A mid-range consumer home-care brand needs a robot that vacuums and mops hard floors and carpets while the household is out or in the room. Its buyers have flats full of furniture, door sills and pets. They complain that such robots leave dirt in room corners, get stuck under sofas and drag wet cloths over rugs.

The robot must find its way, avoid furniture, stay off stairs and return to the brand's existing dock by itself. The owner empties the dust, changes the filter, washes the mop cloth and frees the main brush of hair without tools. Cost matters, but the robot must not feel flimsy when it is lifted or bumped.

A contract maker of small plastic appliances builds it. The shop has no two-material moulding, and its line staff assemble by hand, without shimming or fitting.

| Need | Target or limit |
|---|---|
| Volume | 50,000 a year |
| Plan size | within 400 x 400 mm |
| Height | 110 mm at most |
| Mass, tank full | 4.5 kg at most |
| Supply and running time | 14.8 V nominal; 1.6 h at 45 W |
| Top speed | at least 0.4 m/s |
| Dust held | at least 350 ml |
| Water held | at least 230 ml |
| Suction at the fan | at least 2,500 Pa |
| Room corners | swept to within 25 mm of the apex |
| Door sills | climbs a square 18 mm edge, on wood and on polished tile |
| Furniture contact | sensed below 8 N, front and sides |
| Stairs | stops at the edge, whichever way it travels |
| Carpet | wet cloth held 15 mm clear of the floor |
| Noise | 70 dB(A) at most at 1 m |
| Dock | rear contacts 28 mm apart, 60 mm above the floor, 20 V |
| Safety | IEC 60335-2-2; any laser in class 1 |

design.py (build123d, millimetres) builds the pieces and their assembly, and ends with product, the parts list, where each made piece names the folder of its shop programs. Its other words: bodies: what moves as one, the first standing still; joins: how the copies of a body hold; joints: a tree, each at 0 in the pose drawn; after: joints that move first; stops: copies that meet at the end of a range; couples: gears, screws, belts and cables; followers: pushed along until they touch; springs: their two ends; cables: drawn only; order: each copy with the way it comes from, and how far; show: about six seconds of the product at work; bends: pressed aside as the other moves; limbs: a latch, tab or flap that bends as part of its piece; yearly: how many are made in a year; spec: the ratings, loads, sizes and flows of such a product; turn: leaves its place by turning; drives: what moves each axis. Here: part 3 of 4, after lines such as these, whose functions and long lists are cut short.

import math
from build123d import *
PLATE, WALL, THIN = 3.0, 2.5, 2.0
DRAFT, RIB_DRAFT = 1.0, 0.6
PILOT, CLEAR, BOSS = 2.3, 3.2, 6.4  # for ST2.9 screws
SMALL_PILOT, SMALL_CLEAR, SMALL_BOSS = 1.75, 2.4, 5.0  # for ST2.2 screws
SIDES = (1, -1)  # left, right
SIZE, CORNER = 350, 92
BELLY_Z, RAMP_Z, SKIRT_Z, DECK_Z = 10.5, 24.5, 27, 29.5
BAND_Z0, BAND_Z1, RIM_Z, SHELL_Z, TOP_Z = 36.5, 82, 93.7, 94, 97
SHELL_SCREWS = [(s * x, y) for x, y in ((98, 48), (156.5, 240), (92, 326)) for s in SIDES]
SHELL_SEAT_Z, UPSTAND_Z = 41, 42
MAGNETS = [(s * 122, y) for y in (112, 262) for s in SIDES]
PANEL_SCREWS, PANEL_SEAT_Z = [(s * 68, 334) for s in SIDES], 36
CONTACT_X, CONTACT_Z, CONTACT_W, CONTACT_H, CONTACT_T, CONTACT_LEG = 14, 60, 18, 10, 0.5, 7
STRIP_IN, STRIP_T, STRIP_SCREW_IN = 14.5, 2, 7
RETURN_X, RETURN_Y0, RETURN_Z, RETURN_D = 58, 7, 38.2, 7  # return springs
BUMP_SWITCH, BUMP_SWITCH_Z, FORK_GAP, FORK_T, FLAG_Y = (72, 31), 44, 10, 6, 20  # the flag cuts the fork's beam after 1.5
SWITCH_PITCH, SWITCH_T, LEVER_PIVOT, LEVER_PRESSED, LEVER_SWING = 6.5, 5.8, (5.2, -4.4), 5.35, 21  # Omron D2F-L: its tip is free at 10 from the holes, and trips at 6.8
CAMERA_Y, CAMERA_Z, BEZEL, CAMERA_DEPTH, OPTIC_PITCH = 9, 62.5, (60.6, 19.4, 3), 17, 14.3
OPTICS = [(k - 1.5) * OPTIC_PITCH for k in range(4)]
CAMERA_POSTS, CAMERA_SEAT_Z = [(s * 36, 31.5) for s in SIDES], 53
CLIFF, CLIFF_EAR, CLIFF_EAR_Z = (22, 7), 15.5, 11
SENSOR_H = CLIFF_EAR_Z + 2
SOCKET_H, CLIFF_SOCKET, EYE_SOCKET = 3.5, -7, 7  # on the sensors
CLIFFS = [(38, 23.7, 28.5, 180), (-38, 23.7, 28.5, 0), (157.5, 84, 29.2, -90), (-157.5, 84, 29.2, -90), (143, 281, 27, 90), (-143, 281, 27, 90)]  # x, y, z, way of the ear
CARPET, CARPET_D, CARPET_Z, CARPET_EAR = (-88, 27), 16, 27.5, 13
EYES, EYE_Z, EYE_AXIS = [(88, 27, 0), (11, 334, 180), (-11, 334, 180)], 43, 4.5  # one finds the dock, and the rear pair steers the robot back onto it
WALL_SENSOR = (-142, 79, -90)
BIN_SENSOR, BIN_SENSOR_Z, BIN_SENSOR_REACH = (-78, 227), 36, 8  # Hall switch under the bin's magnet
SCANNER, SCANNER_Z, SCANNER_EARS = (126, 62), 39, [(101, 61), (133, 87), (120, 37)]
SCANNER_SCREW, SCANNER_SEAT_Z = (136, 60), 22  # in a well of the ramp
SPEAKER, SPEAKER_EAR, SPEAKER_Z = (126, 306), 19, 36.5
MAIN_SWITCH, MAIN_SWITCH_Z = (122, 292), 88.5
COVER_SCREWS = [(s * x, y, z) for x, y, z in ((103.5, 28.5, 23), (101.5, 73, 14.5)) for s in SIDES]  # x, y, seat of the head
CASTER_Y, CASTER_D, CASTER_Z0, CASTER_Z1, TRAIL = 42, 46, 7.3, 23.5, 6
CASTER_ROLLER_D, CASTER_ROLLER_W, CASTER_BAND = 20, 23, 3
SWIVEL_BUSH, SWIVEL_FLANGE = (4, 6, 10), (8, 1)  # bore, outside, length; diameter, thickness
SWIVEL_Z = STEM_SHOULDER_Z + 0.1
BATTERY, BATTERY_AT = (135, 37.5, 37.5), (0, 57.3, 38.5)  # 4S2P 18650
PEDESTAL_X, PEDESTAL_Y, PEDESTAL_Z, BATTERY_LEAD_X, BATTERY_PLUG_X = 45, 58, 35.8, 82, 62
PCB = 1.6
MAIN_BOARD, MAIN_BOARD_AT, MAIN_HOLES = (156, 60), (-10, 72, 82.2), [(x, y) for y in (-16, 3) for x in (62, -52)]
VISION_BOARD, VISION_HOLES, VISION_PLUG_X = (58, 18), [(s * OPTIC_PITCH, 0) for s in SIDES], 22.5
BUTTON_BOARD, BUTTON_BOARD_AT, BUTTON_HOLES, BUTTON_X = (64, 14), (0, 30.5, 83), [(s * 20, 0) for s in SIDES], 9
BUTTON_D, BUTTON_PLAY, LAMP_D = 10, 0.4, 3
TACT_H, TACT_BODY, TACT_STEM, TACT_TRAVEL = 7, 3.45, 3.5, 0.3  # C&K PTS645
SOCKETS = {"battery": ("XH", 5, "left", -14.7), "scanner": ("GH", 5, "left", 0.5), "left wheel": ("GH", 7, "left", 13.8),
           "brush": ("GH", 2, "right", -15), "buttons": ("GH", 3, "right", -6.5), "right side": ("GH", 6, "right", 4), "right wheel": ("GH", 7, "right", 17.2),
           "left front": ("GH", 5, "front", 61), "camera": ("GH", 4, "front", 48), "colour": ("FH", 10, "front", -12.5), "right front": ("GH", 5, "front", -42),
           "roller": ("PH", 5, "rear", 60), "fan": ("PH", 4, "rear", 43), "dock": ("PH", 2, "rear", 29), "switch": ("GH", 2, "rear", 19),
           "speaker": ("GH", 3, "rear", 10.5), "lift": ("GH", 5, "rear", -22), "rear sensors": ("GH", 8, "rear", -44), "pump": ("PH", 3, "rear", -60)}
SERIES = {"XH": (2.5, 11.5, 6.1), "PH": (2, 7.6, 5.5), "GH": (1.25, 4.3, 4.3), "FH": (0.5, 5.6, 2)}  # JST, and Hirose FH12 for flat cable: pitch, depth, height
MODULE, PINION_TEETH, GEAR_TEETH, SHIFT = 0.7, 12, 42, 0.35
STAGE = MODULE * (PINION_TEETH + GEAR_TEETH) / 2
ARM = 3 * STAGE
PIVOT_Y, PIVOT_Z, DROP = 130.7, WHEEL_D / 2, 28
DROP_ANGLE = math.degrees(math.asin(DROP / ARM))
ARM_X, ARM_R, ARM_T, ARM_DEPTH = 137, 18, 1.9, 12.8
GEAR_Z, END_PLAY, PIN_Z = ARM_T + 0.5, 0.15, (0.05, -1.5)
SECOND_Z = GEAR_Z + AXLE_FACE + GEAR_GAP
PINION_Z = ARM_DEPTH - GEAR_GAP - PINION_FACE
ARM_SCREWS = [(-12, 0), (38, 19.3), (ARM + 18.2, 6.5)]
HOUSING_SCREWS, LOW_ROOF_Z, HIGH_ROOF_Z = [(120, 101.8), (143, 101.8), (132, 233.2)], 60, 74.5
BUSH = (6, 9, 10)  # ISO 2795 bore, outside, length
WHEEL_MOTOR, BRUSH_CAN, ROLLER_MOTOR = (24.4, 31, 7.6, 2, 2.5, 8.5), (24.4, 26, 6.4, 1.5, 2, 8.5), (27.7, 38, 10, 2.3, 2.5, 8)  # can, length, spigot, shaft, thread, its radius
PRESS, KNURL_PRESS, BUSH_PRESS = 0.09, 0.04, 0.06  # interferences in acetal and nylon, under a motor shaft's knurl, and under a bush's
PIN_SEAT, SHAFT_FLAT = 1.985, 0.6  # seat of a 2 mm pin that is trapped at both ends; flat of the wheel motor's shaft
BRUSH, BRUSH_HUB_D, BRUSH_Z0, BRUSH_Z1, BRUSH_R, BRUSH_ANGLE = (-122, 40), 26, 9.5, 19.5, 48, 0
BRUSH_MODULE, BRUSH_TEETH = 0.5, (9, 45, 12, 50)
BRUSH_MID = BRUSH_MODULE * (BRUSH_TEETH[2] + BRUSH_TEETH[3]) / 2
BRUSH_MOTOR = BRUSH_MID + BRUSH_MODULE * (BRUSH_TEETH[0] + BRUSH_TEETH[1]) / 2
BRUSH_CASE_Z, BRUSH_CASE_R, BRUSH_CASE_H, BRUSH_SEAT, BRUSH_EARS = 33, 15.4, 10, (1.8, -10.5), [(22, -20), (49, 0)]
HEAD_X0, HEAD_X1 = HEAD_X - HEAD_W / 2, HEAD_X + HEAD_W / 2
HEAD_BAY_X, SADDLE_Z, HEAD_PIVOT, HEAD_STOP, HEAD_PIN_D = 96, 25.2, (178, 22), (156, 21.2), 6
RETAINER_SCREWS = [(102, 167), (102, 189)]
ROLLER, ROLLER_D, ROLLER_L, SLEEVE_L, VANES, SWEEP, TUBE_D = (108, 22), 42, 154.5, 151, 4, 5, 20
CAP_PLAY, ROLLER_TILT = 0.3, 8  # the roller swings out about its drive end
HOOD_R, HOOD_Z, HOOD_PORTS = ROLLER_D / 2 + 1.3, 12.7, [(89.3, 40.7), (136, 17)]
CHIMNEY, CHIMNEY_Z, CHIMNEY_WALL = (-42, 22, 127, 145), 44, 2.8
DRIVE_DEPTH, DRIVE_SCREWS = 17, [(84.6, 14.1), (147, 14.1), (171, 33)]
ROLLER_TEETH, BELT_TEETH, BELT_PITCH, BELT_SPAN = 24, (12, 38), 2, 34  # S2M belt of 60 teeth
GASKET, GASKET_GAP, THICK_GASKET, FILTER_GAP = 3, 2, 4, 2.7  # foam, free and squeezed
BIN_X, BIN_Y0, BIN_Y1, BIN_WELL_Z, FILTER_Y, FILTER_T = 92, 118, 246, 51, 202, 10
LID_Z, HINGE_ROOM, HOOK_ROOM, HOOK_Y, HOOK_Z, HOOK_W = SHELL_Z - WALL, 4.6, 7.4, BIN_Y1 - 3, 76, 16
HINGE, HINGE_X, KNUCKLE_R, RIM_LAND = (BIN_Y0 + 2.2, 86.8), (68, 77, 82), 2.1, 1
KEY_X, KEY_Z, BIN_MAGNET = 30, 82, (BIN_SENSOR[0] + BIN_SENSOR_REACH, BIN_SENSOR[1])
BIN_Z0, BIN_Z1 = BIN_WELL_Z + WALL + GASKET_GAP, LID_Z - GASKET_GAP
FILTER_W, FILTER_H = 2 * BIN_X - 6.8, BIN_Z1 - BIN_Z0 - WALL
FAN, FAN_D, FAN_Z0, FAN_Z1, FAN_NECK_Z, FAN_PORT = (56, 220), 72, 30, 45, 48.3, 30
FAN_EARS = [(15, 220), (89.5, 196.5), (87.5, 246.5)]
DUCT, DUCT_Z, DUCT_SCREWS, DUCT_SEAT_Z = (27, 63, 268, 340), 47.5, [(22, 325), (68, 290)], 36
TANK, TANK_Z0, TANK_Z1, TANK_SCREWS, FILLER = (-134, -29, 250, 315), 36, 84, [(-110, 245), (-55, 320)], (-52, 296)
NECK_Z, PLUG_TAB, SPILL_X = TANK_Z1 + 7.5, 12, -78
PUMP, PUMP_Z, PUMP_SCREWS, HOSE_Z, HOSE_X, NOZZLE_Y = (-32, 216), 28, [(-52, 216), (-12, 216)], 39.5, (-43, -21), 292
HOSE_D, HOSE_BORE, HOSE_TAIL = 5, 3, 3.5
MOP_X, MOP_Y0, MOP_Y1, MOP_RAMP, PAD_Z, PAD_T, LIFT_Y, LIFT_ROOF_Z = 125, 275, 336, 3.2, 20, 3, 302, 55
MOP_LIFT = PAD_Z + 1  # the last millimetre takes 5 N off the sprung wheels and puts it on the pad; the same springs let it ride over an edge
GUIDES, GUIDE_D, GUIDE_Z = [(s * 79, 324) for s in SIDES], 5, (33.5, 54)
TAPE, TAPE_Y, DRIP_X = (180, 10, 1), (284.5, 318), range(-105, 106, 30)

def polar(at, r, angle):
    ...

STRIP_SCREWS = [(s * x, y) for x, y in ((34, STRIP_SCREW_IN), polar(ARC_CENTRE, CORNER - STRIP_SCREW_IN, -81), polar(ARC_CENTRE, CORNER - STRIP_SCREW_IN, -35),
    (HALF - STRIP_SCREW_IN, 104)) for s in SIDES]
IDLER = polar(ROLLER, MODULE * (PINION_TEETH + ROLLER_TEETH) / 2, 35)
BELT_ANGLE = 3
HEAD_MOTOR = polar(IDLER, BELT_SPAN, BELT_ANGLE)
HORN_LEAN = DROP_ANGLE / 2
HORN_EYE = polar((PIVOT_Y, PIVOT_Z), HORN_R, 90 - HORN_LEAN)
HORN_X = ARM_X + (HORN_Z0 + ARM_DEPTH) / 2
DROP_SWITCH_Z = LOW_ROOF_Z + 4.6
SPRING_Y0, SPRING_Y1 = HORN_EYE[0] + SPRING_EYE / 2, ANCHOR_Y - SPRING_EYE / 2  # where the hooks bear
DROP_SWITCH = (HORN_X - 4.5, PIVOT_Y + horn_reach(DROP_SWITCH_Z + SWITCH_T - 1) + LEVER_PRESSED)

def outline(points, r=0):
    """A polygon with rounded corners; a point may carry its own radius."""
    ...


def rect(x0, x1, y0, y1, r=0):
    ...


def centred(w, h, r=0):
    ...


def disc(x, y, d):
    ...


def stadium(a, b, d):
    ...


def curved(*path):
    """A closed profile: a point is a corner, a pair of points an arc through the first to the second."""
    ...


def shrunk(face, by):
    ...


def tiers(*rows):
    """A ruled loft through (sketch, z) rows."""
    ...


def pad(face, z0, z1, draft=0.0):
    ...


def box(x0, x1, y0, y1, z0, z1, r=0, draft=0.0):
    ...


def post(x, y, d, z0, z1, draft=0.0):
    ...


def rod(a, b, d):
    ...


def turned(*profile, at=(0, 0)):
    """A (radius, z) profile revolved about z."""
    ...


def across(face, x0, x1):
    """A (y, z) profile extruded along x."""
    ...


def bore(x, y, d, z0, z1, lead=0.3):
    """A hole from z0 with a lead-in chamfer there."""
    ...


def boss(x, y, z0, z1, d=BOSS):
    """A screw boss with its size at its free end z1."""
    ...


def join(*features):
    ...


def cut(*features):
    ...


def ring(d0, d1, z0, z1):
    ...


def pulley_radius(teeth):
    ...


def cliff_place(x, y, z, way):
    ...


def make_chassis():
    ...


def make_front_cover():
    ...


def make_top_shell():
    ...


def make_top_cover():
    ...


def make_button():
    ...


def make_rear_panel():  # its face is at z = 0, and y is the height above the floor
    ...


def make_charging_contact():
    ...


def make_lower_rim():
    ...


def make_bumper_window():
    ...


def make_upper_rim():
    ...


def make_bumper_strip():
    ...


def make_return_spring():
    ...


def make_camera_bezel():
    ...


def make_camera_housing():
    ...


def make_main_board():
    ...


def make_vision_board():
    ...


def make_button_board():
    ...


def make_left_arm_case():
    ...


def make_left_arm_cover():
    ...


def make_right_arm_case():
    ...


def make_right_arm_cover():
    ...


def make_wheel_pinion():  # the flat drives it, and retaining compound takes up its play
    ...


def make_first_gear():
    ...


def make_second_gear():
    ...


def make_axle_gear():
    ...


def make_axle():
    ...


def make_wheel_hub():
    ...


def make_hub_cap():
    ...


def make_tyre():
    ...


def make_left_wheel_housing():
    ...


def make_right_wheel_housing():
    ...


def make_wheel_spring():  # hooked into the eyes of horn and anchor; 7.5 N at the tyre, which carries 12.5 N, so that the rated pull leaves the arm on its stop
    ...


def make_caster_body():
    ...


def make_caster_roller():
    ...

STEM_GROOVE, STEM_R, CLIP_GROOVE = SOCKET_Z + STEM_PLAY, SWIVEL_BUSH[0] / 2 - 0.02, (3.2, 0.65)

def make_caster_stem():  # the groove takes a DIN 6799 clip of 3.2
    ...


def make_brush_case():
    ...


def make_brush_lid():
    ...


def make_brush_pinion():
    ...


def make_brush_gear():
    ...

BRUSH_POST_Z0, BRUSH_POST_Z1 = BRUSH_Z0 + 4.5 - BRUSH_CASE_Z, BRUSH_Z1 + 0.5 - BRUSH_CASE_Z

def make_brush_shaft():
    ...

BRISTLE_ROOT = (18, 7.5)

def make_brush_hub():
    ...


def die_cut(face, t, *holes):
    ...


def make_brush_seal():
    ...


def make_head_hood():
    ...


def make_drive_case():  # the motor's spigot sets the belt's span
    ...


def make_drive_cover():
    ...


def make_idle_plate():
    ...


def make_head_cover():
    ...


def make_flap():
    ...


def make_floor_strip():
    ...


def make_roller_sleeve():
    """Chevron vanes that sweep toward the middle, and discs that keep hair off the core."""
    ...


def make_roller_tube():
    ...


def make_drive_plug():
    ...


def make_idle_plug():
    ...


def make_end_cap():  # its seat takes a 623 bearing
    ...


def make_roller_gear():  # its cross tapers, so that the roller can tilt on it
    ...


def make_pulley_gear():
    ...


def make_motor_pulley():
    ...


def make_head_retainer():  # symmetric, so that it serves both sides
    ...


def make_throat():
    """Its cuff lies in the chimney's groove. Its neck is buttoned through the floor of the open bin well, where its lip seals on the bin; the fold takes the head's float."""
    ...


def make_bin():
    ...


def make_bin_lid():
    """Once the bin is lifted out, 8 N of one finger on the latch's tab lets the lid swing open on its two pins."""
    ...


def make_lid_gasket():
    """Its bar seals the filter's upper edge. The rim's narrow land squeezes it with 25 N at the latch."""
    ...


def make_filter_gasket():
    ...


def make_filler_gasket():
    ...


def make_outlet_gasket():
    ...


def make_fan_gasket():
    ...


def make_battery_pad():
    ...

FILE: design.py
def duct_room(t, more=0):
    x0, x1, y0, y1 = DUCT
    tunnel = Solid.extrude(Plane.XZ.offset(1 - y0) * outline([(x0 + t, DECK_Z), (x1 - t, DECK_Z), (x1 - t - 0.3, DUCT_Z - t, 3 - t),
        (x0 + t + 0.3, DUCT_Z - t, 3 - t)]), (0, y1 - y0 + 2, 0))
    return tunnel & box(x0 - 5, x1 + 5, y0 - more, y1 + more, DECK_Z, DUCT_Z, draft=RIB_DRAFT)


def duct_lugs():
    return [pad(stadium((x, y), (x + math.copysign(8, DUCT[0] + 10 - x), y), 8), DUCT_SEAT_Z, DUCT_SEAT_Z + WALL) for x, y in DUCT_SCREWS]


def make_exhaust_duct():
    with BuildPart() as part:
        join(duct_room(0), *duct_lugs(), *[box(wall - 0.5, wall + 0.5, y - 4, y + 4, DUCT_SEAT_Z, DECK_Z, draft=RIB_DRAFT)
            for wall, (_, y) in zip(DUCT, DUCT_SCREWS)])
        cut(duct_room(THIN, 1), *[post(x, y, CLEAR, 0, 50) for x, y in DUCT_SCREWS])
    return part.part


def make_duct_lining():
    return die_cut(centred(DUCT[1] - DUCT[0] - 7, 58, 2), 4)


def make_tank():
    x0, x1, y0, y1 = TANK
    with BuildPart() as part:
        join(box(x0, x1, y0, y1, TANK_Z0, TANK_Z1, 12, DRAFT), post(*FILLER, 22, TANK_Z1, NECK_Z, DRAFT),
             *[pad(stadium((x, y), (x, y + math.copysign(6, FILLER[1] - y)), 8), TANK_Z0, TANK_Z0 + WALL) for x, y in TANK_SCREWS])
        add(rod((HOSE_X[0], y0 - 8, HOSE_Z), (HOSE_X[0], y0 + 2, HOSE_Z), HOSE_TAIL))
        cut(box(x0 + WALL, x1 - WALL, y0 + WALL, y1 - WALL, TANK_Z0, TANK_Z1 - WALL, 12 - WALL, DRAFT), post(*FILLER, 18, NECK_Z, TANK_Z1 - 3, -RIB_DRAFT),
            *[post(x, y, CLEAR, 0, 50) for x, y in TANK_SCREWS], tank_outlet())
    return part.part


def tank_outlet():
    return Pos(HOSE_X[0], TANK[2], HOSE_Z) * Rot(-90, 0, 0) * post(0, 0, 1.7, -9, 3, RIB_DRAFT)


def make_tank_floor():
    x0, x1, y0, y1 = TANK
    inside = lambda t: rect(x0 + t, x1 - t, y0 + t, y1 - t, 12 - t)
    with BuildPart() as part:
        join(pad(inside(0), TANK_Z0 - THIN, TANK_Z0), pad(inside(WALL + 0.1), TANK_Z0, TANK_Z0 + 2) - pad(inside(WALL + 1.4), TANK_Z0, TANK_Z0 + 2))
    return part.part


def make_tank_plug():
    with BuildPart() as part:
        add(turned((0, 0), (7.2, 0), (7.2, -5), (8.6, -5), (9.4, -3.6), (9.4, 0), (12, 0), (12, 2), (0, 2)))
        extrude(rect(-12 - PLUG_TAB, -8, -6, 6, 3), 2)  # pull tab
        cut(post(0, 0, 1, -1, 3))  # vent
    return part.part


def mop_outline(inset=0):
    return outline([(s * (MOP_X - inset), y, r - inset)
                    for s, y, r in ((-1, MOP_Y0 + inset, 8), (1, MOP_Y0 + inset, 8), (1, MOP_Y1 - inset, 45), (-1, MOP_Y1 - inset, 45))])


MOP_Z, NUT_Z = PAD_Z + PAD_T, LIFT_ROOF_Z - 2
TAPE_Z, PIN_FOOT, PIN_HEAD = MOP_Z - 0.2, MOP_Z + 1.6, GUIDE_Z[1] + MOP_LIFT
GUIDE_PROFILE = [(0, PIN_FOOT), (GUIDE_D / 2 - 0.5, PIN_FOOT), (GUIDE_D / 2, PIN_FOOT + 0.5), (GUIDE_D / 2, PIN_HEAD), (4, PIN_HEAD), (4, PIN_HEAD + 1.2),
                 (3.6, PIN_HEAD + 1.6), (0, PIN_HEAD + 1.6)]


def make_mop_carrier():
    top, ribs, end = MOP_Z + WALL, SKIRT_Z - 0.3, DRIP_X[-1] + 2
    with BuildPart() as part:
        # a shallow tray, whose edge is a ramp all round
        add(tiers((mop_outline(MOP_RAMP), MOP_Z), (mop_outline(0.05), MOP_Z + MOP_RAMP), (mop_outline(), SKIRT_Z)))
        cut(tiers((mop_outline(MOP_RAMP), top), (mop_outline(1.8), SKIRT_Z)))
        add(Compound([box(-MOP_X, MOP_X, y - 0.8, y + 0.8, top, ribs) for y in (NOZZLE_Y - 3.8, NOZZLE_Y + 3.8, LIFT_Y + 2, *TAPE_Y[1:], GUIDES[0][1])])
            & pad(mop_outline(1.5), top, ribs))
        # The pump doses in bursts of 45 ml a minute, which fill the gutter, for its eight holes pass only 40.
        join(*[box(s * end, s * (end + 1.6), NOZZLE_Y - 3, NOZZLE_Y + 3, top, ribs) for s in SIDES])
        cut(box(-end, end, NOZZLE_Y - 3, NOZZLE_Y + 3, top - 0.7, SKIRT_Z), *[post(x, NOZZLE_Y, 1, 0, 30) for x in DRIP_X])
        # the nut's tower, the guide pins' seats, and recesses for the hook tape
        join(boss(0, LIFT_Y, top - 1, NUT_Z, 8.6), *[boss(x, y, top - 1, GUIDE_Z[0] - 0.5, 8.6) for x, y in GUIDES])
        cut(post(0, LIFT_Y, 5, NUT_Z, NUT_Z - 6), post(0, LIFT_Y, 4.5, NUT_Z - 5, MOP_Z, -RIB_DRAFT),
            *[bore(x, y, GUIDE_D - BUSH_PRESS, GUIDE_Z[0] - 0.5, PIN_FOOT) for x, y in GUIDES],
            *[Pos(0, y) * pad(centred(TAPE[0] + 0.6, TAPE[1] + 0.6), MOP_Z, TAPE_Z + TAPE[2]) for y in TAPE_Y])
    return part.part


def make_guide_pin():  # its head ends the mop's travel
    with BuildPart() as part:
        add(turned(*GUIDE_PROFILE))
    return part.part


def make_mop_pad():
    return die_cut(mop_outline(MOP_RAMP), PAD_T)


# Bought parts
def screw(d, length, head, height, tip):
    with BuildPart() as part:
        add(turned((0, -length), (0.1 * d if tip else 0.38 * d, -length), (d / 2, -length + (0.8 * d if tip else 0.12 * d)), (d / 2, 0), (head / 2, 0),
                   (head / 2, 0.5 * height), (0.32 * head, height), (0, height)))
        cut(*[Rot(0, 0, a) * box(-0.26 * head, 0.26 * head, -0.06 * head, 0.06 * head, 0.45 * height, height) for a in (0, 90)])
    return part.part


def tapping(d, length):
    return screw(d, length, 1.9 * d, 0.83 * d, True)


def machine_screw(d, length):
    return screw(d, length, 2 * d, 0.82 * d, False)


def solid(*features, less=()):
    with BuildPart() as part:
        join(*features)
        if less:
            cut(*less)
    return part.part


def washer_screw():
    return solid(tapping(2.9, 13), post(0, 0, 8.4, 0, 0.7))


def dowel(d, length):
    return solid(turned((0, 0), (0.4 * d, 0), (d / 2, 0.2), (d / 2, length - 0.2), (0.4 * d, length), (0, length)))


def motor_case(size, encoder=True):
    d, length, spigot, shaft, thread, r = size
    tail = [post(0, 0, 9, -length, -length - 1), post(0, 0, d - 2, -length - 1, -length - 2.2),
            box(-5, 5, 8, 12.2, -length - 1.2, -length - 5.2)] if encoder else []
    return solid(post(0, 0, d, 0, -length), post(0, 0, spigot, 0, 1.5), *tail,
                 less=[post(0, 0, shaft + 0.1, 2, -60), *[post(0, s * r, thread, 0, -4.5) for s in SIDES]])


def motor_rotor(size, reach, encoder=True):
    length, shaft = size[1], size[3]
    return solid(post(0, 0, shaft, reach, -length - 3 * encoder), *[post(0, 0, 14, -length - 2.8, -length - 5.2)] * encoder)


def lift_motor():
    return solid(box(-5, 5, -6, 6, 0, 9), post(0, 0, 12, 9, 24) & box(-5, 5, -6, 6, 9, 24), box(-5, 5, -9, 6, 24, 25), post(0, 0, 9, 25, 28),
                 less=[post(0, 0, 3.1, 0, 8), *[post(0, s * 4.5, 1.6, 0, 3) for s in SIDES]])


def lift_screw():
    return solid(post(0, 0, 3, 7.9, -1), post(0, 0, 4, -1, -32))


def blower_case():
    (x, y), x0, x1 = FAN, DUCT[0] + THIN + 0.4, DUCT[1] - THIN - 0.4
    lugs = [pad(stadium(at, ((at[0] + x) / 2, (at[1] + y) / 2), 10), FAN_Z0, FAN_Z0 + 2) for at in FAN_EARS]
    return solid(post(x, y, FAN_D, FAN_Z0, FAN_Z1), post(x, y, 34, FAN_Z0, 16), post(x, y, FAN_PORT + 16, FAN_Z1, FAN_NECK_Z),
                 box(x0, x1, y, DUCT[2] + 4, FAN_Z0, FAN_Z1), *lugs,
                 less=[post(x, y, FAN_D - 3, FAN_Z0 + 2, FAN_Z1 - 1.5), box(x0 + 1.5, x1 - 1.5, y, SIZE, FAN_Z0 + 2, FAN_Z1 - 1.5),
                       post(x, y, FAN_PORT + 2, FAN_Z1 - 2, FAN_NECK_Z), post(x, y, 3.1, 20, FAN_Z1), *[post(*at, 6, 0, FAN_Z1) for at in FAN_EARS]])


def blower_wheel():
    vane = curved((12, 0), ((20, 3), (27, 10)), (27.6, 9.3), ((20.4, 2.1), (12, -0.9)))
    return solid(post(0, 0, 58, 2.6, 3.8), post(0, 0, 3, -9.9, 3), post(0, 0, 10, 3, 8, 15), *[Rot(0, 0, 40 * k) * pad(vane, 3, 12.5) for k in range(9)])


def fan_mount():
    return solid(turned((1.6, -3), (4.4, -3), (4.4, 0), (3, 0), (3, 2.4), (1.6, 2.4)))

def pump():
    x, y = PUMP
    barbs = [rod((at, y + 11, HOSE_Z), (at, y + 19, HOSE_Z), HOSE_TAIL) for at in HOSE_X]
    return solid(box(x - 15, x + 15, y - 14, y + 12, PUMP_Z, PUMP_Z + 19, 3), pad(stadium(*PUMP_SCREWS, 8), PUMP_Z, PUMP_Z + 2),
                 rod((x, y - 38, PUMP_Z + 9), (x, y - 13, PUMP_Z + 9), 15.5), *barbs,
                 less=[*[post(*at, CLEAR, 0, 50) for at in PUMP_SCREWS], *[rod((at, y, HOSE_Z), (at, y + 20, HOSE_Z), 1.8) for at in HOSE_X],
                       rod((HOSE_X[0], y + 1, HOSE_Z), (HOSE_X[1], y + 1, HOSE_Z), 2.4)])


def hose(*edges):
    path = Wire(edges)
    start = Plane(path @ 0, z_dir=path % 0)
    return solid(Solid.sweep(start * disc(0, 0, HOSE_D), path), less=[Solid.sweep(start * disc(0, 0, HOSE_BORE), path)])


def tank_hose():
    return hose(Edge.make_line((HOSE_X[0], PUMP[1] + 13, HOSE_Z), (HOSE_X[0], TANK[2] - 1, HOSE_Z)))


def mop_hose():
    x, r = HOSE_X[1], 7
    a, b = (x, NOZZLE_Y - r, HOSE_Z), (x, NOZZLE_Y, HOSE_Z - r)
    return hose(Edge.make_line((x, PUMP[1] + 13, HOSE_Z), a), Edge.make_tangent_arc(a, (0, 1, 0), b), Edge.make_line(b, (x, NOZZLE_Y, SKIRT_Z)))


def scanner_base():
    return solid(post(*SCANNER, 42, SCANNER_Z, SCANNER_Z + 26), *[pad(stadium(at, SCANNER, 8), SCANNER_Z, SCANNER_Z + 2) for at in SCANNER_EARS],
                 post(*SCANNER_SCREW, 7, SCANNER_SEAT_Z + THIN, SCANNER_Z),
                 less=[post(*SCANNER_SCREW, 3, 0, SCANNER_SEAT_Z + 10), post(*SCANNER, 10.1, SCANNER_Z + 12, 80), *[post(*at, CLEAR, 0, 50) for at in SCANNER_EARS]])


def scanner_head():
    return solid(post(0, 0, 10, 12.1, 27), post(0, 0, 36, 26.5, 40), less=[rod((s * 7, -12, 33), (s * 7, -20, 33), 8) for s in SIDES])


def with_ear(body, at):
    return solid(body, pad(stadium((0, 0), at, CLIFF[1] - 0.6), CLIFF_EAR_Z, SENSOR_H), less=[post(*at, CLEAR, 0, 20)])


def sensor_socket(x, y, z):
    """With the harness's plug in it."""
    return box(x - 2.9, x + 2.9, y - 2, y + 2, z, z + SOCKET_H)


def cliff_sensor():
    return with_ear(pad(centred(*CLIFF), 0, SENSOR_H) + sensor_socket(CLIFF_SOCKET, 0, SENSOR_H), (CLIFF_EAR, 0))


def carpet_sensor():
    return with_ear(post(0, 0, CARPET_D, 0, SENSOR_H) + sensor_socket(0, 0, SENSOR_H), (0, CARPET_EAR))


def infrared_eye(lenses=(0,)):
    w = lenses[-1] + 6
    return solid(box(-w, w, -12, -4.5, 0, 2 * EYE_AXIS, 1), pad(stadium((0, 0), (0, -6), 7), 0, 2), sensor_socket(0, -EYE_SOCKET, 2 * EYE_AXIS),
                 *[rod((x, -13, EYE_AXIS), (x, -11, EYE_AXIS), 5) for x in lenses], less=[post(0, 0, CLEAR, 0, 3)])


def bin_sensor():
    x = BIN_SENSOR_REACH
    return solid(box(x - 3, x + 3, -3, 3, 0, BIN_WELL_Z - 1 - BIN_SENSOR_Z), pad(stadium((0, 0), (x - 1, 0), 5.8), 0, 2), less=[post(0, 0, CLEAR, 0, 3)])


def light_fork():
    return solid(box(-9.5, 9.5, -13, 3.4, 0, FORK_T),
                 less=[box(-FORK_GAP / 2, FORK_GAP / 2, -14, -3, 0, FORK_T), *[post(s * SWITCH_PITCH / 2, 0, SMALL_CLEAR, 0, 9) for s in SIDES]])


def microswitch():
    return solid(box(-6.4, 6.4, -5, 1.5, 0, SWITCH_T),
                 less=[*[post(s * SWITCH_PITCH / 2, 0, 2.1, 0, 9) for s in SIDES], post(*LEVER_PIVOT, 2, 0.95, SWITCH_T - 0.95)])


def switch_lever():
    return solid(post(*LEVER_PIVOT, 1.9, 1, SWITCH_T - 1), box(-6.5, LEVER_PIVOT[0] - 0.1, -LEVER_PRESSED, 0.3 - LEVER_PRESSED, 1, SWITCH_T - 1))


def speaker():
    ears = [(s * SPEAKER_EAR, 0) for s in SIDES]
    return solid(post(0, 0, 28, -5, 2), post(0, 0, 16, 2, 5), pad(stadium(*ears, 7), 0, 2), less=[post(*at, CLEAR, -1, 3) for at in ears])


def rocker_switch():
    return solid(box(-9.5, 9.5, -6.35, 6.35, -11, 0), box(-10.5, 10.5, -7.5, 7.5, 0, 2),
                 Solid.extrude(Plane.XZ.offset(5) * outline([(-8.3, 2), (8.3, 2), (8.3, 5.1), (0, 3), (-8.3, 3)]), (0, 10, 0)),
                 *[box(s * 3.1, s * 3.9, -2.4, 2.4, -17.1, -11) for s in SIDES])


def battery():
    w, d, h = BATTERY
    return solid(across(Pos(0, h / 2) * centred(d, h, 8), -w / 2, w / 2), less=[battery_plug(5.76)])


def battery_plug(width=5.8):
    return solid(Pos(BATTERY_PLUG_X, 0) * pad(centred(width, 14.8), -6, 6))


def filter_cassette():
    w, h = FILTER_W / 2, FILTER_H
    pleats = [pad(outline([(x - 1.6, y), (x + 1.6, y), (x, y + way * 8)]), 3.5, h - 3.5) for y, way, first in ((0, 1, -80), (FILTER_T, -1, -77.5))
              for x in (first + 5 * k for k in range(32))]
    return solid(box(-w, w, 0, FILTER_T, 0, h), less=pleats)


def inlet_flap():
    """Film that lies on the rim of the bin's inlet pipe, stuck down in front; the air lifts its rear edge."""
    x0, x1, y0, y1 = CHIMNEY
    return solid(pad(rect(x0 - 1.8, x1 + 1.8, y0 - 1.4, y1 + 1.8, 4), BIN_Z0 + 23, BIN_Z0 + 23.3))


def belt():
    (small, large), t = map(pulley_radius, BELT_TEETH), 0.8
    lean = math.degrees(math.acos((large - small) / BELT_SPAN))
    loop = lambda k: curved(polar((0, 0), large + k, lean), ((-large - k, 0), polar((0, 0), large + k, -lean)), polar((BELT_SPAN, 0), small + k, -lean),
                            ((BELT_SPAN + small + k, 0), polar((BELT_SPAN, 0), small + k, lean)))
    return solid(pad(loop(t), 0, 4), less=[pad(loop(0), 0, 4)])


def bristles():
    x, z = BRISTLE_ROOT
    tuft = lambda x, z, w, h: Plane.YZ.offset(x) * Pos(0, z) * Wire([Edge.make_ellipse(w / 2, h / 2)])
    return solid(rod((x - 4, 0, z), (x + 0.5, 0, z), 2.9),
                 Solid.make_loft([tuft(x, z, 4.2, 4), tuft(x + 15, z - 4.6, 5, 3.4), tuft(BRUSH_R - 0.3, 0.2, 7, 2.4)]))


def optic(d, lens):
    front = CAMERA_DEPTH - 1.5
    return solid(post(0, 0, d, 0, front), less=[ring(lens, d - 1.6, front - 0.5, front)])


def socket(series, pins):
    """With its plug in it; the mouth is at y = 0 and faces -y."""
    pitch, depth, height = SERIES[series]
    w = pitch * (pins - 1) / 2
    return solid(box(-w - 2.3, w + 2.3, 0, depth, 0, height), box(-w - 1.3, w + 1.3, -2, 0, 0.6, height - 0.6))


def e_clip():
    return solid(ring(CLIP_GROOVE[0], 7, 0, 0.6), less=[pad(outline([(0.88, 1.34), (0.88, -1.34), (5, -2.4), (5, 2.4)]), 0, 1)])


def swivel_bush():
    inside = SWIVEL_BUSH[0] + 0.02
    return solid(ring(inside, SWIVEL_BUSH[1], 0, SWIVEL_BUSH[2]), ring(inside, SWIVEL_FLANGE[0], 0, SWIVEL_FLANGE[1]))


STAND = Location(Plane(origin=(0, 0, SIZE), x_dir=(1, 0, 0), z_dir=(0, 1, 0)))
FLIP = Rot(180, 0, 0)
UP, DOWN, LEFT, RIGHT, FRONT, REAR = (0, 0, 1), (0, 0, -1), (1, 0, 0), (-1, 0, 0), (0, -1, 0), (0, 1, 0)
NAMES = {1: "left", -1: "right"}


def at(x=0, y=0, z=0):
    return STAND * Pos(x, y, z)


def point(x, y, z):
    return [round(v, 3) for v in at(x, y, z).position]


def way(direction):
    return [round(v, 4) for v in (STAND * Pos(*direction)).position - STAND.position]


def arm_plane(s):
    return STAND * Plane.YZ.offset(s * ARM_X).location * Pos(PIVOT_Y, PIVOT_Z) * Rot(0, 0, -DROP_ANGLE)


def on_arm(s, x=0, y=0, z=0):
    """A place on an arm, with z outboard."""
    return arm_plane(s) * Pos(x, y, s * z) * (FLIP if s < 0 else Location())


def on_head(x, at=(0, 0), z=0, turn=0):
    return STAND * Plane.YZ.offset(x).location * Pos(*at, z) * Rot(0, 0, turn)


def on_brush(x=0, y=0, z=0):
    return at(*BRUSH, BRUSH_CASE_Z) * Rot(0, 0, 90) * Pos(x, y, z)


def on_camera(x=0, y=0, z=0):
    return at(0, CAMERA_Y, CAMERA_Z) * Rot(90, 0, 0) * Pos(x, y, z)


def socket_place(name):
    """On the main board."""
    edge, along = SOCKETS[name][2:]
    w, d = MAIN_BOARD[0] / 2 - 1, MAIN_BOARD[1] / 2 - 1
    return {"front": (along, -d, 0), "rear": (along, d, 180), "left": (w, along, 90), "right": (-w, along, -90)}[edge]


def sockets(kind):
    return [at(*MAIN_BOARD_AT) * Pos(x, y, PCB) * Rot(0, 0, turn) for x, y, turn in (socket_place(n) for n in SOCKETS if SOCKETS[n][:2] == kind)]


def drop_switch(s):
    """Its lever faces the horn, with the tip outboard."""
    return at(s * DROP_SWITCH[0], DROP_SWITCH[1], DROP_SWITCH_Z) * (Pos(0, 0, SWITCH_T) * Rot(0, 180, 0) if s > 0 else Location())


ROLLER_X = HEAD_X0 + CAP_PLAY + 3 + ROLLER_L

if __name__ == "__main__":
    st29, st29_long, st22, st22_short, st22_long, st19 = tapping(2.9, 9.5), tapping(2.9, 13), tapping(2.2, 9.5), tapping(2.2, 6.5), tapping(2.2,
        13), tapping(1.9, 10)
    m25, m2, m16, flanged, pin, magnet = machine_screw(2.5, 5), machine_screw(2, 5), machine_screw(1.6, 4), washer_screw(), dowel(2,
        14), solid(post(0, 0, 8, 0, 3))
    bush, wheel_motor, wheel_rotor = solid(ring(BUSH[0] + 0.02, BUSH[1], 0, BUSH[2])), motor_case(WHEEL_MOTOR), solid(motor_rotor(WHEEL_MOTOR, ARM_DEPTH - 0.4),
        less=[box(SHAFT_FLAT, 2, -2, 2, PINION_Z, 20)])
    pinion, first_gear, second_gear, axle_gear, axle, hub, hub_cap, tyre = make_wheel_pinion(), make_first_gear(), make_second_gear(), make_axle_gear(), make_axle(), make_wheel_hub(), make_hub_cap(), make_tyre()
    wheel_spring, return_spring, retainer, button, contact, battery_pad = make_wheel_spring(), make_return_spring(), make_head_retainer(), make_button(), make_charging_contact(), make_battery_pad()
    cliff, eye, fork, switch, lever, mount, infrared = cliff_sensor(), infrared_eye(), light_fork(), microswitch(), switch_lever(), fan_mount(), optic(5.4, 2)
    tact, stem = solid(box(-3, 3, -3, 3, 0, TACT_BODY), less=[post(0, 0, TACT_STEM + 0.1, 1, 4)]), solid(post(0, 0, TACT_STEM, 1 + TACT_TRAVEL, TACT_H))
    guide_pin, tape = make_guide_pin(), solid(pad(centred(*TAPE[:2]), 0, TAPE[2]))
    plugs = {kind: socket(*kind) for kind in {v[:2] for v in SOCKETS.values()}}
    caster, brush, panel, vision = at(0, CASTER_Y), at(*BRUSH) * Rot(0, 0, BRUSH_ANGLE), at(0, SIZE) * Rot(90, 0, 0), on_camera(z=-CAMERA_DEPTH) * Rot(0,
        180, 0)
    drive, idle, head_motor = on_head(HEAD_X1), on_head(HEAD_X0), on_head(HEAD_X1, HEAD_MOTOR, turn=-90)
    assembly = Compound(children=[
        STAND * make_chassis(),  # Chassis-1
        STAND * make_top_shell(),  # Top shell-1
        STAND * make_top_cover(),  # Top cover-1
        STAND * make_front_cover(),  # Front cover-1
        panel * make_rear_panel(),  # Rear panel-1
        *[panel * Pos(s * CONTACT_X, CONTACT_Z, 0.1) * contact for s in SIDES],  # Charging contact
        *[at(x, y, SHELL_SEAT_Z + WALL) * st29 for x, y in SHELL_SCREWS],  # Shell screw
        *[at(x, y, seat) * FLIP * st29 for x, y, seat in COVER_SCREWS],  # Cover screw
        *[at(x, y, PANEL_SEAT_Z + WALL) * st29 for x, y in PANEL_SCREWS],  # Panel screw
        *[at(x, y, SHELL_Z - 3.2) * magnet for x, y in MAGNETS],  # Cover magnet
        *[at(x, y, SHELL_Z - 6.2) * magnet for x, y in MAGNETS],  # Shell magnet
        STAND * make_lower_rim(),  # Lower rim-1
        STAND * make_bumper_window(),  # Bumper window-1
        STAND * make_upper_rim(),  # Upper rim-1
        STAND * make_bumper_strip(),  # Bumper strip-1
        *[at(x, y, SKIRT_Z + STRIP_T) * FLIP * st22_short for x, y in STRIP_SCREWS],  # Strip screw
        *[at(s * RETURN_X, RETURN_Y0, RETURN_Z) * Rot(-90, 0, 0) * return_spring for s in SIDES],  # Return spring
        *[at(s * BUMP_SWITCH[0], BUMP_SWITCH[1], BUMP_SWITCH_Z) * fork for s in SIDES],  # Bumper switch
        *[at(s * BUMP_SWITCH[0] + k * SWITCH_PITCH / 2, BUMP_SWITCH[1], BUMP_SWITCH_Z + FORK_T) * st22_long for s in SIDES for k in SIDES],  # Bumper switch screw
        on_camera() * make_camera_housing(),  # Camera housing-1
        on_camera() * make_camera_bezel(),  # Camera bezel-1
        on_camera(z=-1.3) * solid(pad(shrunk(centred(*BEZEL), 1.5), 0, 1)),  # Camera glass-1
        vision * make_vision_board(),  # Vision board-1
        on_camera(OPTICS[0], 0, -CAMERA_DEPTH) * optic(9, 4),  # Colour camera-1
        *[on_camera(x, 0, -CAMERA_DEPTH) * infrared for x in OPTICS[1::2]],  # Infrared camera
        on_camera(OPTICS[2], 0, -CAMERA_DEPTH) * solid(pad(centred(4.6, 4.6, 0.8), 0, CAMERA_DEPTH - 1.5)),  # Pattern projector-1
        *[vision * Pos(x, y, PCB) * st22_short for x, y in VISION_HOLES],  # Vision screw
        *[at(x, y, CAMERA_SEAT_Z + WALL) * st29 for x, y in CAMERA_POSTS],  # Camera screw
        at(*MAIN_BOARD_AT) * make_main_board(),  # Main board-1
        *[at(*MAIN_BOARD_AT) * Pos(x, y, PCB) * st22_short for x, y in MAIN_HOLES],  # Board screw
        *[place * plugs["XH", 5] for place in sockets(("XH", 5))],  # XH5 socket
        *[place * plugs["PH", 5] for place in sockets(("PH", 5))],  # PH5 socket
        *[place * plugs["PH", 4] for place in sockets(("PH", 4))],  # PH4 socket
        *[place * plugs["PH", 3] for place in sockets(("PH", 3))],  # PH3 socket
        *[place * plugs["PH", 2] for place in sockets(("PH", 2))],  # PH2 socket
        *[place * plugs["GH", 8] for place in sockets(("GH", 8))],  # GH8 socket
        *[place * plugs["GH", 7] for place in sockets(("GH", 7))],  # GH7 socket
        *[place * plugs["GH", 6] for place in sockets(("GH", 6))],  # GH6 socket
        *[place * plugs["GH", 5] for place in sockets(("GH", 5))],  # GH5 socket
        *[place * plugs["GH", 4] for place in sockets(("GH", 4))],  # GH4 socket
        *[place * plugs["GH", 3] for place in sockets(("GH", 3))],  # GH3 socket
        *[place * plugs["GH", 2] for place in sockets(("GH", 2))],  # GH2 socket
        *[place * plugs["FH", 10] for place in sockets(("FH", 10))],  # FH10 socket
        at(*BUTTON_BOARD_AT) * make_button_board(),  # Button board-1
        *[at(*BUTTON_BOARD_AT) * Pos(s * BUTTON_X, 0, PCB) * tact for s in SIDES],  # Tact switch
        *[at(*BUTTON_BOARD_AT) * Pos(s * BUTTON_X, 0, PCB) * stem for s in SIDES],  # Tact stem
        *[at(s * BUTTON_X, BUTTON_BOARD_AT[1]) * button for s in SIDES],  # Button
        *[at(*BUTTON_BOARD_AT) * Pos(x, y) * FLIP * st22_short for x, y in BUTTON_HOLES],  # Button screw
        at(*BUTTON_BOARD_AT[:2]) * solid(post(0, 0, LAMP_D, BUTTON_BOARD_AT[2] + PCB + 1.6, TOP_Z - 0.2)),  # Light pipe-1
        at(*MAIN_SWITCH, MAIN_SWITCH_Z) * rocker_switch(),  # Main switch-1
        at(*BATTERY_AT) * battery(),  # Battery-1
        at(*BATTERY_AT) * battery_plug(),  # Battery plug-1
        *[at(s * PEDESTAL_X, PEDESTAL_Y, BATTERY_AT[2] - 4) * battery_pad for s in SIDES],  # Battery pad
        *[STAND * cliff_place(*c) * cliff for c in CLIFFS],  # Cliff sensor
        *[STAND * cliff_place(*c) * Pos(CLIFF_EAR, 0, SENSOR_H) * st29 for c in CLIFFS],  # Cliff screw
        at(*CARPET, CARPET_Z) * carpet_sensor(),  # Carpet sensor-1
        at(CARPET[0], CARPET[1] + CARPET_EAR, CARPET_Z + SENSOR_H) * st29,  # Sensor screw-1
        *[at(x, y, EYE_Z) * Rot(0, 0, turn) * eye for x, y, turn in EYES],  # Infrared eye
        at(*WALL_SENSOR[:2], EYE_Z) * Rot(0, 0, WALL_SENSOR[2]) * infrared_eye((-3.5, 3.5)),  # Wall sensor-1
        *[at(x, y, EYE_Z + 2) * st29 for x, y, _ in (*EYES, WALL_SENSOR)],  # Sensor screw
        at(*BIN_SENSOR, BIN_SENSOR_Z) * bin_sensor(),  # Bin sensor-1
        at(*BIN_SENSOR, BIN_SENSOR_Z + 2) * st29,  # Sensor screw
        STAND * scanner_base(),  # Scanner base-1
        at(*SCANNER, SCANNER_Z) * scanner_head(),  # Scanner head-1
        *[at(x, y, SCANNER_Z + 2) * st29 for x, y in SCANNER_EARS],  # Sensor screw
        at(*SCANNER_SCREW, SCANNER_SEAT_Z) * FLIP * machine_screw(3, 8),  # Scanner screw-1
        at(*SPEAKER, SPEAKER_Z) * speaker(),  # Speaker-1
        *[at(SPEAKER[0] + s * SPEAKER_EAR, SPEAKER[1], SPEAKER_Z + 2) * st29 for s in SIDES],  # Sensor screw
        arm_plane(1) * make_left_arm_case(),  # Left arm case-1
        arm_plane(-1) * make_right_arm_case(),  # Right arm case-1
        arm_plane(1) * make_left_arm_cover(),  # Left arm cover-1
        arm_plane(-1) * make_right_arm_cover(),  # Right arm cover-1
        *[on_arm(s, x, y, ARM_DEPTH + ARM_T - 0.6) * st22 for s in SIDES for x, y in ARM_SCREWS],  # Arm screw
        *[on_arm(s) * Rot(0, 0, 180 * (s < 0)) * wheel_motor for s in SIDES],  # Wheel motor
        *[on_arm(s) * wheel_rotor for s in SIDES],  # Wheel rotor
        *[on_arm(s, 0, k * WHEEL_MOTOR[5], ARM_T) * m25 for s in SIDES for k in SIDES],  # Wheel motor screw
        *[on_arm(s, z=PINION_Z) * pinion for s in SIDES],  # Wheel pinion
        *[on_arm(s, STAGE, 0, SECOND_Z) * first_gear for s in SIDES],  # First gear
        *[on_arm(s, 2 * STAGE, 0, GEAR_Z) * second_gear for s in SIDES],  # Second gear
        *[on_arm(s, ARM, 0, GEAR_Z) * axle_gear for s in SIDES],  # Axle gear
        *[on_arm(s, x, 0, z) * pin for s in SIDES for x, z in zip((STAGE, 2 * STAGE), PIN_Z)],  # Gear pin
        *[on_arm(s, ARM, 0, GEAR_Z - 0.3 - BUSH[2]) * bush for s in SIDES],  # Axle bush
        *[on_arm(s, ARM) * axle for s in SIDES],  # Axle
        *[on_arm(s, ARM) * hub for s in SIDES],  # Wheel hub
        *[on_arm(s, ARM) * hub_cap for s in SIDES],  # Hub cap
        *[on_arm(s, ARM) * tyre for s in SIDES],  # Tyre
        STAND * make_left_wheel_housing(),  # Left wheel housing-1
        STAND * make_right_wheel_housing(),  # Right wheel housing-1
        *[at(s * x, y, PIVOT_Z + WALL) * st29 for s in SIDES for x, y in HOUSING_SCREWS],  # Housing screw
        *[at(s * HORN_X, SPRING_Y0, HORN_EYE[1]) * Rot(-90, 0, 0) * wheel_spring for s in SIDES],  # Wheel spring
        *[drop_switch(s) * switch for s in SIDES],  # Drop switch
        *[drop_switch(s) * lever for s in SIDES],  # Drop switch lever
        *[at(s * DROP_SWITCH[0] + k * SWITCH_PITCH / 2, DROP_SWITCH[1], DROP_SWITCH_Z + SWITCH_T) * st19 for s in SIDES for k in SIDES],  # Drop switch screw
        caster * make_caster_body(),  # Caster body-1
        caster * make_caster_stem(),  # Caster stem-1
        caster * Pos(0, 0, SWIVEL_Z) * swivel_bush(),  # Caster bush-1
        caster * Pos(0, 0, STEM_GROOVE + 0.02) * e_clip(),  # Caster clip-1
        caster * Pos(0, TRAIL, CASTER_ROLLER_D / 2) * Rot(0, 90, 0) * make_caster_roller(),  # Caster roller-1
        caster * Pos(-20, TRAIL, CASTER_ROLLER_D / 2) * Rot(0, 90, 0) * dowel(3, 40),  # Caster pin-1
        on_brush() * make_brush_case(),  # Brush case-1
        on_brush() * make_brush_lid(),  # Brush lid-1
        on_brush(BRUSH_MOTOR, 0, BRUSH_CASE_H + THIN) * FLIP * motor_case(BRUSH_CAN, False),  # Brush motor-1
        on_brush(BRUSH_MOTOR, 0, BRUSH_CASE_H + THIN) * FLIP * motor_rotor(BRUSH_CAN, 5.8, False),  # Brush rotor-1
        *[on_brush(BRUSH_MOTOR, s * BRUSH_CAN[5], BRUSH_CASE_H) * FLIP * m2 for s in SIDES],  # Brush motor screw
        on_brush(BRUSH_MOTOR, 0, 6.4) * make_brush_pinion(),  # Brush pinion-1
        on_brush(BRUSH_MID, 0, 2.2) * make_brush_gear(),  # Brush gear-1
        on_brush(BRUSH_MID, 0, -3) * pin,  # Gear pin-5
        on_brush() * make_brush_shaft(),  # Brush shaft-1
        on_brush(z=2 - BUSH[2]) * bush,  # Axle bush-3
        on_brush(z=BRUSH_SEAT[1] - 2) * make_brush_seal(),  # Brush seal-1
        *[on_brush(x, y, BRUSH_CASE_H + THIN) * st29_long for x, y in BRUSH_EARS],  # Brush case screw
        brush * make_brush_hub(),  # Brush hub-1
        brush * bristles(),  # Bristle tuft-1
        on_brush(z=BRUSH_POST_Z0 - THIN) * FLIP * st22,  # Brush screw-1
        STAND * make_head_hood(),  # Head hood-1
        drive * make_drive_case(),  # Drive case-1
        drive * make_drive_cover(),  # Drive cover-1
        idle * make_idle_plate(),  # Idle plate-1
        *[drive * Pos(x, y, 2.2) * st22_short for x, y in HOOD_PORTS],  # Head screw
        *[idle * Pos(x, y, -2.2) * FLIP * st22_short for x, y in HOOD_PORTS],  # Head screw
        *[drive * Pos(x, y, DRIVE_DEPTH + 1.8) * st22 for x, y in DRIVE_SCREWS],  # Drive screw
        head_motor * motor_case(ROLLER_MOTOR),  # Roller motor-1
        head_motor * motor_rotor(ROLLER_MOTOR, 16.6),  # Roller rotor-1
        *[head_motor * Pos(0, s * ROLLER_MOTOR[5], 2.2) * m25 for s in SIDES],  # Roller motor screw
        head_motor * Pos(0, 0, 11.7) * make_motor_pulley(),  # Motor pulley-1
        on_head(HEAD_X1, IDLER, 12.4, BELT_ANGLE) * belt(),  # Belt-1
        on_head(HEAD_X1, IDLER, 0, 35) * make_pulley_gear(),  # Pulley gear-1
        on_head(HEAD_X1, IDLER, 1) * dowel(2, 18),  # Pulley pin-1
        on_head(HEAD_X1, ROLLER, 0, 35) * make_roller_gear(),  # Roller gear-1
        on_head(HEAD_X1, ROLLER) * solid(ring(8.02, 11, 0, 6)),  # Roller bush-1
        on_head(ROLLER_X, ROLLER, 1.5, 35) * FLIP * make_drive_plug(),  # Drive plug-1
        on_head(ROLLER_X, ROLLER, -ROLLER_L) * make_roller_tube(),  # Roller tube-1
        on_head(ROLLER_X, ROLLER, -ROLLER_L, 5) * make_roller_sleeve(),  # Roller sleeve-1
        on_head(ROLLER_X, ROLLER, -ROLLER_L - 1.5) * make_idle_plug(),  # Idle plug-1
        on_head(HEAD_X0, ROLLER, CAP_PLAY - 3.7) * dowel(3, 14),  # Roller pin-1
        on_head(HEAD_X0, ROLLER, CAP_PLAY - 3.5) * solid(ring(3, 5.2, 0, 4)),  # Bearing inner ring-1
        on_head(HEAD_X0, ROLLER, CAP_PLAY - 3.5) * solid(ring(5.4, 10, 0, 4)),  # Bearing outer ring-1
        idle * Pos(0, 0, CAP_PLAY) * make_end_cap(),  # End cap-1
        STAND * make_head_cover(),  # Head cover-1
        STAND * make_flap(),  # Flap-1
        STAND * make_floor_strip(),  # Floor strip-1
        STAND * make_throat(),  # Throat-1
        *[at(s * RETAINER_SCREWS[0][0], HEAD_PIVOT[0], SADDLE_Z) * Rot(0, 0, 180 * (s < 0)) * retainer for s in SIDES],  # Head retainer
        *[at(s * x, y, SADDLE_Z + WALL) * st29 for s in SIDES for x, y in RETAINER_SCREWS],  # Retainer screw
        STAND * make_bin(),  # Bin-1
        STAND * make_bin_lid(),  # Bin lid-1
        STAND * inlet_flap(),  # Inlet flap-1
        at(0, FILTER_Y, BIN_Z0 + WALL) * filter_cassette(),  # Filter-1
        at(0, FILTER_Y + FILTER_T, BIN_Z1 - FILTER_H / 2) * Rot(-90, 0, 0) * make_filter_gasket(),  # Filter gasket-1
        at(z=LID_Z - GASKET) * make_lid_gasket(),  # Lid gasket-1
        *[at(s * HINGE_X[0], *HINGE) * Rot(0, s * 90, 0) * pin for s in SIDES],  # Hinge pin
        at(*BIN_MAGNET, BIN_Z0) * solid(post(0, 0, 6, 0, 3)),  # Bin magnet-1
        at(*FAN, BIN_WELL_Z + WALL) * make_outlet_gasket(),  # Outlet gasket-1
        at(*FAN, FAN_NECK_Z) * make_fan_gasket(),  # Fan gasket-1
        STAND * blower_case(),  # Blower-1
        at(*FAN, FAN_Z0) * blower_wheel(),  # Impeller-1
        *[at(x, y, FAN_Z0) * mount for x, y in FAN_EARS],  # Fan mount
        *[at(x, y, FAN_Z0 + 2.4) * flanged for x, y in FAN_EARS],  # Fan screw
        STAND * make_exhaust_duct(),  # Exhaust duct-1
        at(sum(DUCT[:2]) / 2, DUCT[3] - 33, DUCT_Z - THIN - 4) * make_duct_lining(),  # Duct lining-1
        *[at(x, y, DUCT_SEAT_Z + WALL) * st29 for x, y in DUCT_SCREWS],  # Duct screw
        STAND * make_tank(),  # Tank-1
        STAND * make_tank_floor(),  # Tank floor-1
        at(*FILLER, NECK_Z) * make_tank_plug(),  # Tank plug-1
        at(*FILLER, TANK_Z1) * make_filler_gasket(),  # Filler gasket-1
        *[at(x, y, TANK_Z0 + WALL) * st29 for x, y in TANK_SCREWS],  # Tank screw
        STAND * pump(),  # Pump-1
        *[at(x, y, PUMP_Z + 2) * st29 for x, y in PUMP_SCREWS],  # Pump screw
        STAND * tank_hose(),  # Tank hose-1
        STAND * mop_hose(),  # Mop hose-1
        at(0, LIFT_Y, LIFT_ROOF_Z + THIN) * lift_motor(),  # Lift motor-1
        at(0, LIFT_Y, LIFT_ROOF_Z + THIN) * lift_screw(),  # Lift screw-1
        *[at(0, LIFT_Y + s * 4.5, LIFT_ROOF_Z) * FLIP * m16 for s in SIDES],  # Lift motor screw
        at(0, LIFT_Y, NUT_Z) * solid(ring(4, 5, -6, 0)),  # Lift nut-1
        STAND * make_mop_carrier(),  # Mop carrier-1
        at(z=PAD_Z) * make_mop_pad(),  # Mop pad-1
        *[at(0, y, TAPE_Z) * tape for y in TAPE_Y],  # Hook tape
        *[at(x, y) * guide_pin for x, y in GUIDES],  # Guide pin
    ])

def made(name, material, finish, **more):
    return {name: {"folder": name.lower().replace(" ", "_"), "material": material, "finish": finish, **more}}


def bought(what, *names, **more):
    return {name: {"bought": what, **more} for name in names}


def unit(what, finish, grams, name, **more):
    return bought(what, name, finish=finish, grams=grams, **more)


def tapped(d, pitch, r, depth):
    return [{"male": False, "d": d, "pitch": pitch, "from": [0, s * r, 0], "to": [0, s * r, depth]} for s in SIDES]


def copies(name, first, last=None):
    return [f"{name}-{k}" for k in (range(first, last + 1) if last else range(1, first + 1))]


def put(names, direction=UP, travel=30, **more):
    return {"put": [names] if isinstance(names, str) else names, "from": way(direction), "travel": travel, **more}


def group(name, first, steps, direction=UP, travel=60, **more):
    return [{"group": name, "steps": [{"put": [first] if isinstance(first, str) else first}, *steps]}, put("@" + name, direction, travel, **more)]


def hinge(name, on, place, direction, **more):
    return {"name": name, "type": "hinge", "on": on, "moves": name, "at": [round(v, 3) for v in place.position], "axis": way(direction), **more}


def mesh(follows, drive, ratio, follower, driver):
    return {"follows": follows, "drive": drive, "ratio": ratio, "between": [follower, driver]}


def lead(d, finish, *corners, start="frame"):
    """A cable through corners, each rounded to more than three diameters."""
    corners = [Vector(c) for c in corners]
    legs = [(b - a).normalized() for a, b in zip(corners, corners[1:])]
    through = [(corners[0], legs[0])]
    for corner, before, after in zip(corners[1:], legs, legs[1:]):
        back = 3.5 * d * math.tan(math.radians(before.get_angle(after)) / 2)
        through += [(corner - before * back, before), (corner + after * back, after)]
    through.append((corners[-1], legs[-1]))
    return {"d": d, "finish": finish, "through": [[start if k == 0 else "frame", point(*p), way(tuple(t))] for k, (p, t) in enumerate(through)]}


ASKEW = (0.7, 0.7, 0.7)


def twin(d, apart, *corners, start="frame"):
    """A red and a black lead side by side."""
    return [lead(d, colour, *[Vector(c) + Vector(apart) * s / 2 for c in corners], start=start) for s, colour in zip(SIDES, ("red rubber", "black rubber"))]


def plug(name, offset=0, reach=8):
    """The last two corners of a cable that ends in a plug of the main board."""
    x, y, turn = socket_place(name)
    place = Pos(*MAIN_BOARD_AT) * Pos(x, y, PCB + min(SERIES[SOCKETS[name][0]][2] / 2, 2.2)) * Rot(0, 0, turn)
    return [tuple((place * Pos(offset, -out)).position) for out in (2 + reach, 2)]


def rising(start, name, offset, reach):
    """From a sensor's top, up and across to a plug."""
    end = plug(name, offset, reach)
    return *upright(start, 61), (*end[0][:2], 74), *end


def cliff_plug(k):
    return tuple((cliff_place(*CLIFFS[k]) * Pos(CLIFF_SOCKET, 0, SENSOR_H + SOCKET_H)).position)


def eye_plug(x, y, turn):
    return (*polar((x, y), EYE_SOCKET, turn - 90), EYE_Z + 2 * EYE_AXIS + SOCKET_H)


def upright(start, z):
    return start, (*start[:2], z)


def down_the_side(x, z, name, offset, reach):
    """Forward beside the bin well, and along the main board's rear edge to a plug."""
    end = plug(name, offset, reach)
    return (x, end[0][1], z), (x - math.copysign(14, x), *end[0][1:]), *end


def wheel_module(s):
    """Bodies, joins, joints, couples, order and cables of one side."""
    k, side = 1 + (s < 0), NAMES[s]
    n = lambda name: f"{name}-{k}"
    pair, three = lambda name: copies(name, 2 * k - 1, 2 * k), lambda name: copies(name, 3 * k - 2, 3 * k)
    case, cover, housing = (f"{side.title()} {name}-1" for name in ("arm case", "arm cover", "wheel housing"))
    arm, wheel, second, first, rotor, lever = (f"{side} {name}" for name in ("arm", "wheel", "second gear", "first gear", "rotor", "drop lever"))
    out, inward, along_horn, step = (s, 0, 0), (-s, 0, 0), (0, *polar((0, 0), 1, 90 - HORN_LEAN)), -GEAR_TEETH / PINION_TEETH
    tail = (s * (ARM_X - WHEEL_MOTOR[1] - 3.2), *polar((PIVOT_Y, PIVOT_Z), 12.2, 90 - DROP_ANGLE))
    switch, end, inlet = (s * (DROP_SWITCH[0] + 1), DROP_SWITCH[1] + 1.5, DROP_SWITCH_Z + 3), plug(wheel, 2 * s, 18 + 8 * s), plug(wheel, -3 * s, 14 + 6 * s)
    return {
        "bodies": {arm: [case, cover, n("Wheel motor"), n("Axle bush"), *three("Arm screw"), *pair("Wheel motor screw"), *pair("Gear pin")],
                   wheel: [n("Wheel hub"), n("Hub cap"), n("Tyre"), n("Axle"), n("Axle gear")],
                   second: [n("Second gear")], first: [n("First gear")], rotor: [n("Wheel rotor"), n("Wheel pinion")], lever: [n("Drop switch lever")]},
        "joins": [[a, b, "press"] for a, b in ((n("Axle bush"), case), *((p, case) for p in pair("Gear pin")), (n("Axle"), n("Wheel hub")),
            (n("Axle"), n("Axle gear")), (n("Tyre"), n("Wheel hub")))]
        + [[n("Hub cap"), n("Wheel hub"), "glue"], [n("Wheel pinion"), n("Wheel rotor"), "glue"]],
        "joints": [hinge(arm, "frame", on_arm(s), LEFT, range=[0, round(DROP_ANGLE, 1)]), hinge(wheel, arm, on_arm(s, ARM), LEFT),
                   hinge(second, arm, on_arm(s, 2 * STAGE), LEFT), hinge(first, arm, on_arm(s, STAGE), LEFT),
                   hinge(rotor, arm, on_arm(s), LEFT), hinge(lever, "frame", drop_switch(s) * Pos(*LEVER_PIVOT, SWITCH_T / 2), (0, 0, -s),
                       range=[0, LEVER_SWING])],
        "followers": [{"joint": lever, "between": [n("Drop switch lever"), case], "toward": 1}],
        "stops": [{"joint": arm, "at": angle, "between": [case, housing]} for angle in (0, round(DROP_ANGLE, 1))],
        "couples": [mesh(second, wheel, step, n("Second gear"), n("Axle gear")), mesh(first, second, step, n("First gear"), n("Second gear")),
                    mesh(rotor, first, step, n("Wheel pinion"), n("First gear"))],
        "drives": [{"joint": wheel, "by": [n("Wheel motor"), n("Wheel rotor")], "rated": 0.22, "peak": 0.6, "speed": 800}],  # 6.5 mN m at 5,700 rpm, 17.5 at the driver's limit; 42.9:1, 80%
        "springs": [{"copy": n("Wheel spring"), "from": [arm, point(s * HORN_X, SPRING_Y0, HORN_EYE[1])],
                     "to": ["frame", point(s * HORN_X, SPRING_Y1, HORN_EYE[1])]}],
        "order": [*group(arm, case, [put([n("Axle bush"), *pair("Gear pin")], out), put([n("Wheel motor"), n("Wheel rotor")], inward, 55),
            put(pair("Wheel motor screw"), out),
                                     *group(wheel, n("Wheel hub"), [put(n("Tyre"), inward), put(n("Axle"), inward, 45), put(n("Hub cap"), inward)], inward, 50),
                                     put(n("Axle gear"), out), put(n("Second gear"), out), put(n("First gear"), out), put(n("Wheel pinion"), out),
                                     put(cover, out), put(three("Arm screw"), out)], UP, 120),
                  put(housing, along_horn, 70), put(three("Housing screw")), put([n("Drop switch"), n("Drop switch lever")], out),
                  put(pair("Drop switch screw")), put(n("Wheel spring"))],
        "cables": [*twin(1.2, ASKEW, tail, (tail[0], *polar((PIVOT_Y, PIVOT_Z), 24, 90 - DROP_ANGLE)), (tail[0], 138, 67), (tail[0], 118, 58),
                         (end[0][0], end[0][1], 62), *end, start=arm),
                   *twin(1, ASKEW, switch, (switch[0], 159, switch[2]), (s * 159, 159, switch[2]), (s * 159, 104, switch[2]), (s * 132, inlet[0][1], 81),
                         (s * 112, inlet[0][1], 81), *inlet)],
    }


MODULES = [wheel_module(s) for s in SIDES]
both = lambda key: [item for module in MODULES for item in module[key]]
WHITE, IVORY, GREY, BLACK = "#f2f0ea plastic", "#f1e9cf plastic", "#d6d2c8 plastic", "#1b1b1c plastic"
SOCKET_KINDS = [v[0] + str(v[1]) for v in SOCKETS.values()]
SOCKET_COPIES = [name for kind in sorted(set(SOCKET_KINDS)) for name in copies(f"{kind} socket", SOCKET_KINDS.count(kind))]
KEYS = {1: "start key", 2: "dock key"}
OPTIC_COPIES = ["Colour camera-1", *copies("Infrared camera", 2), "Pattern projector-1"]
BRUSH_STEPS = (-BRUSH_TEETH[3] / BRUSH_TEETH[2], -BRUSH_TEETH[1] / BRUSH_TEETH[0])
FLANGED = {"threads": [{"male": True, "d": 2.9, "pitch": -1.3, "from": [0, 0, 0], "to": [0, 0, -13]}], "finish": "zinc steel", "grams": 1}

product = {
    "name": "Robot vacuum and mop",
    "yearly": 50000,
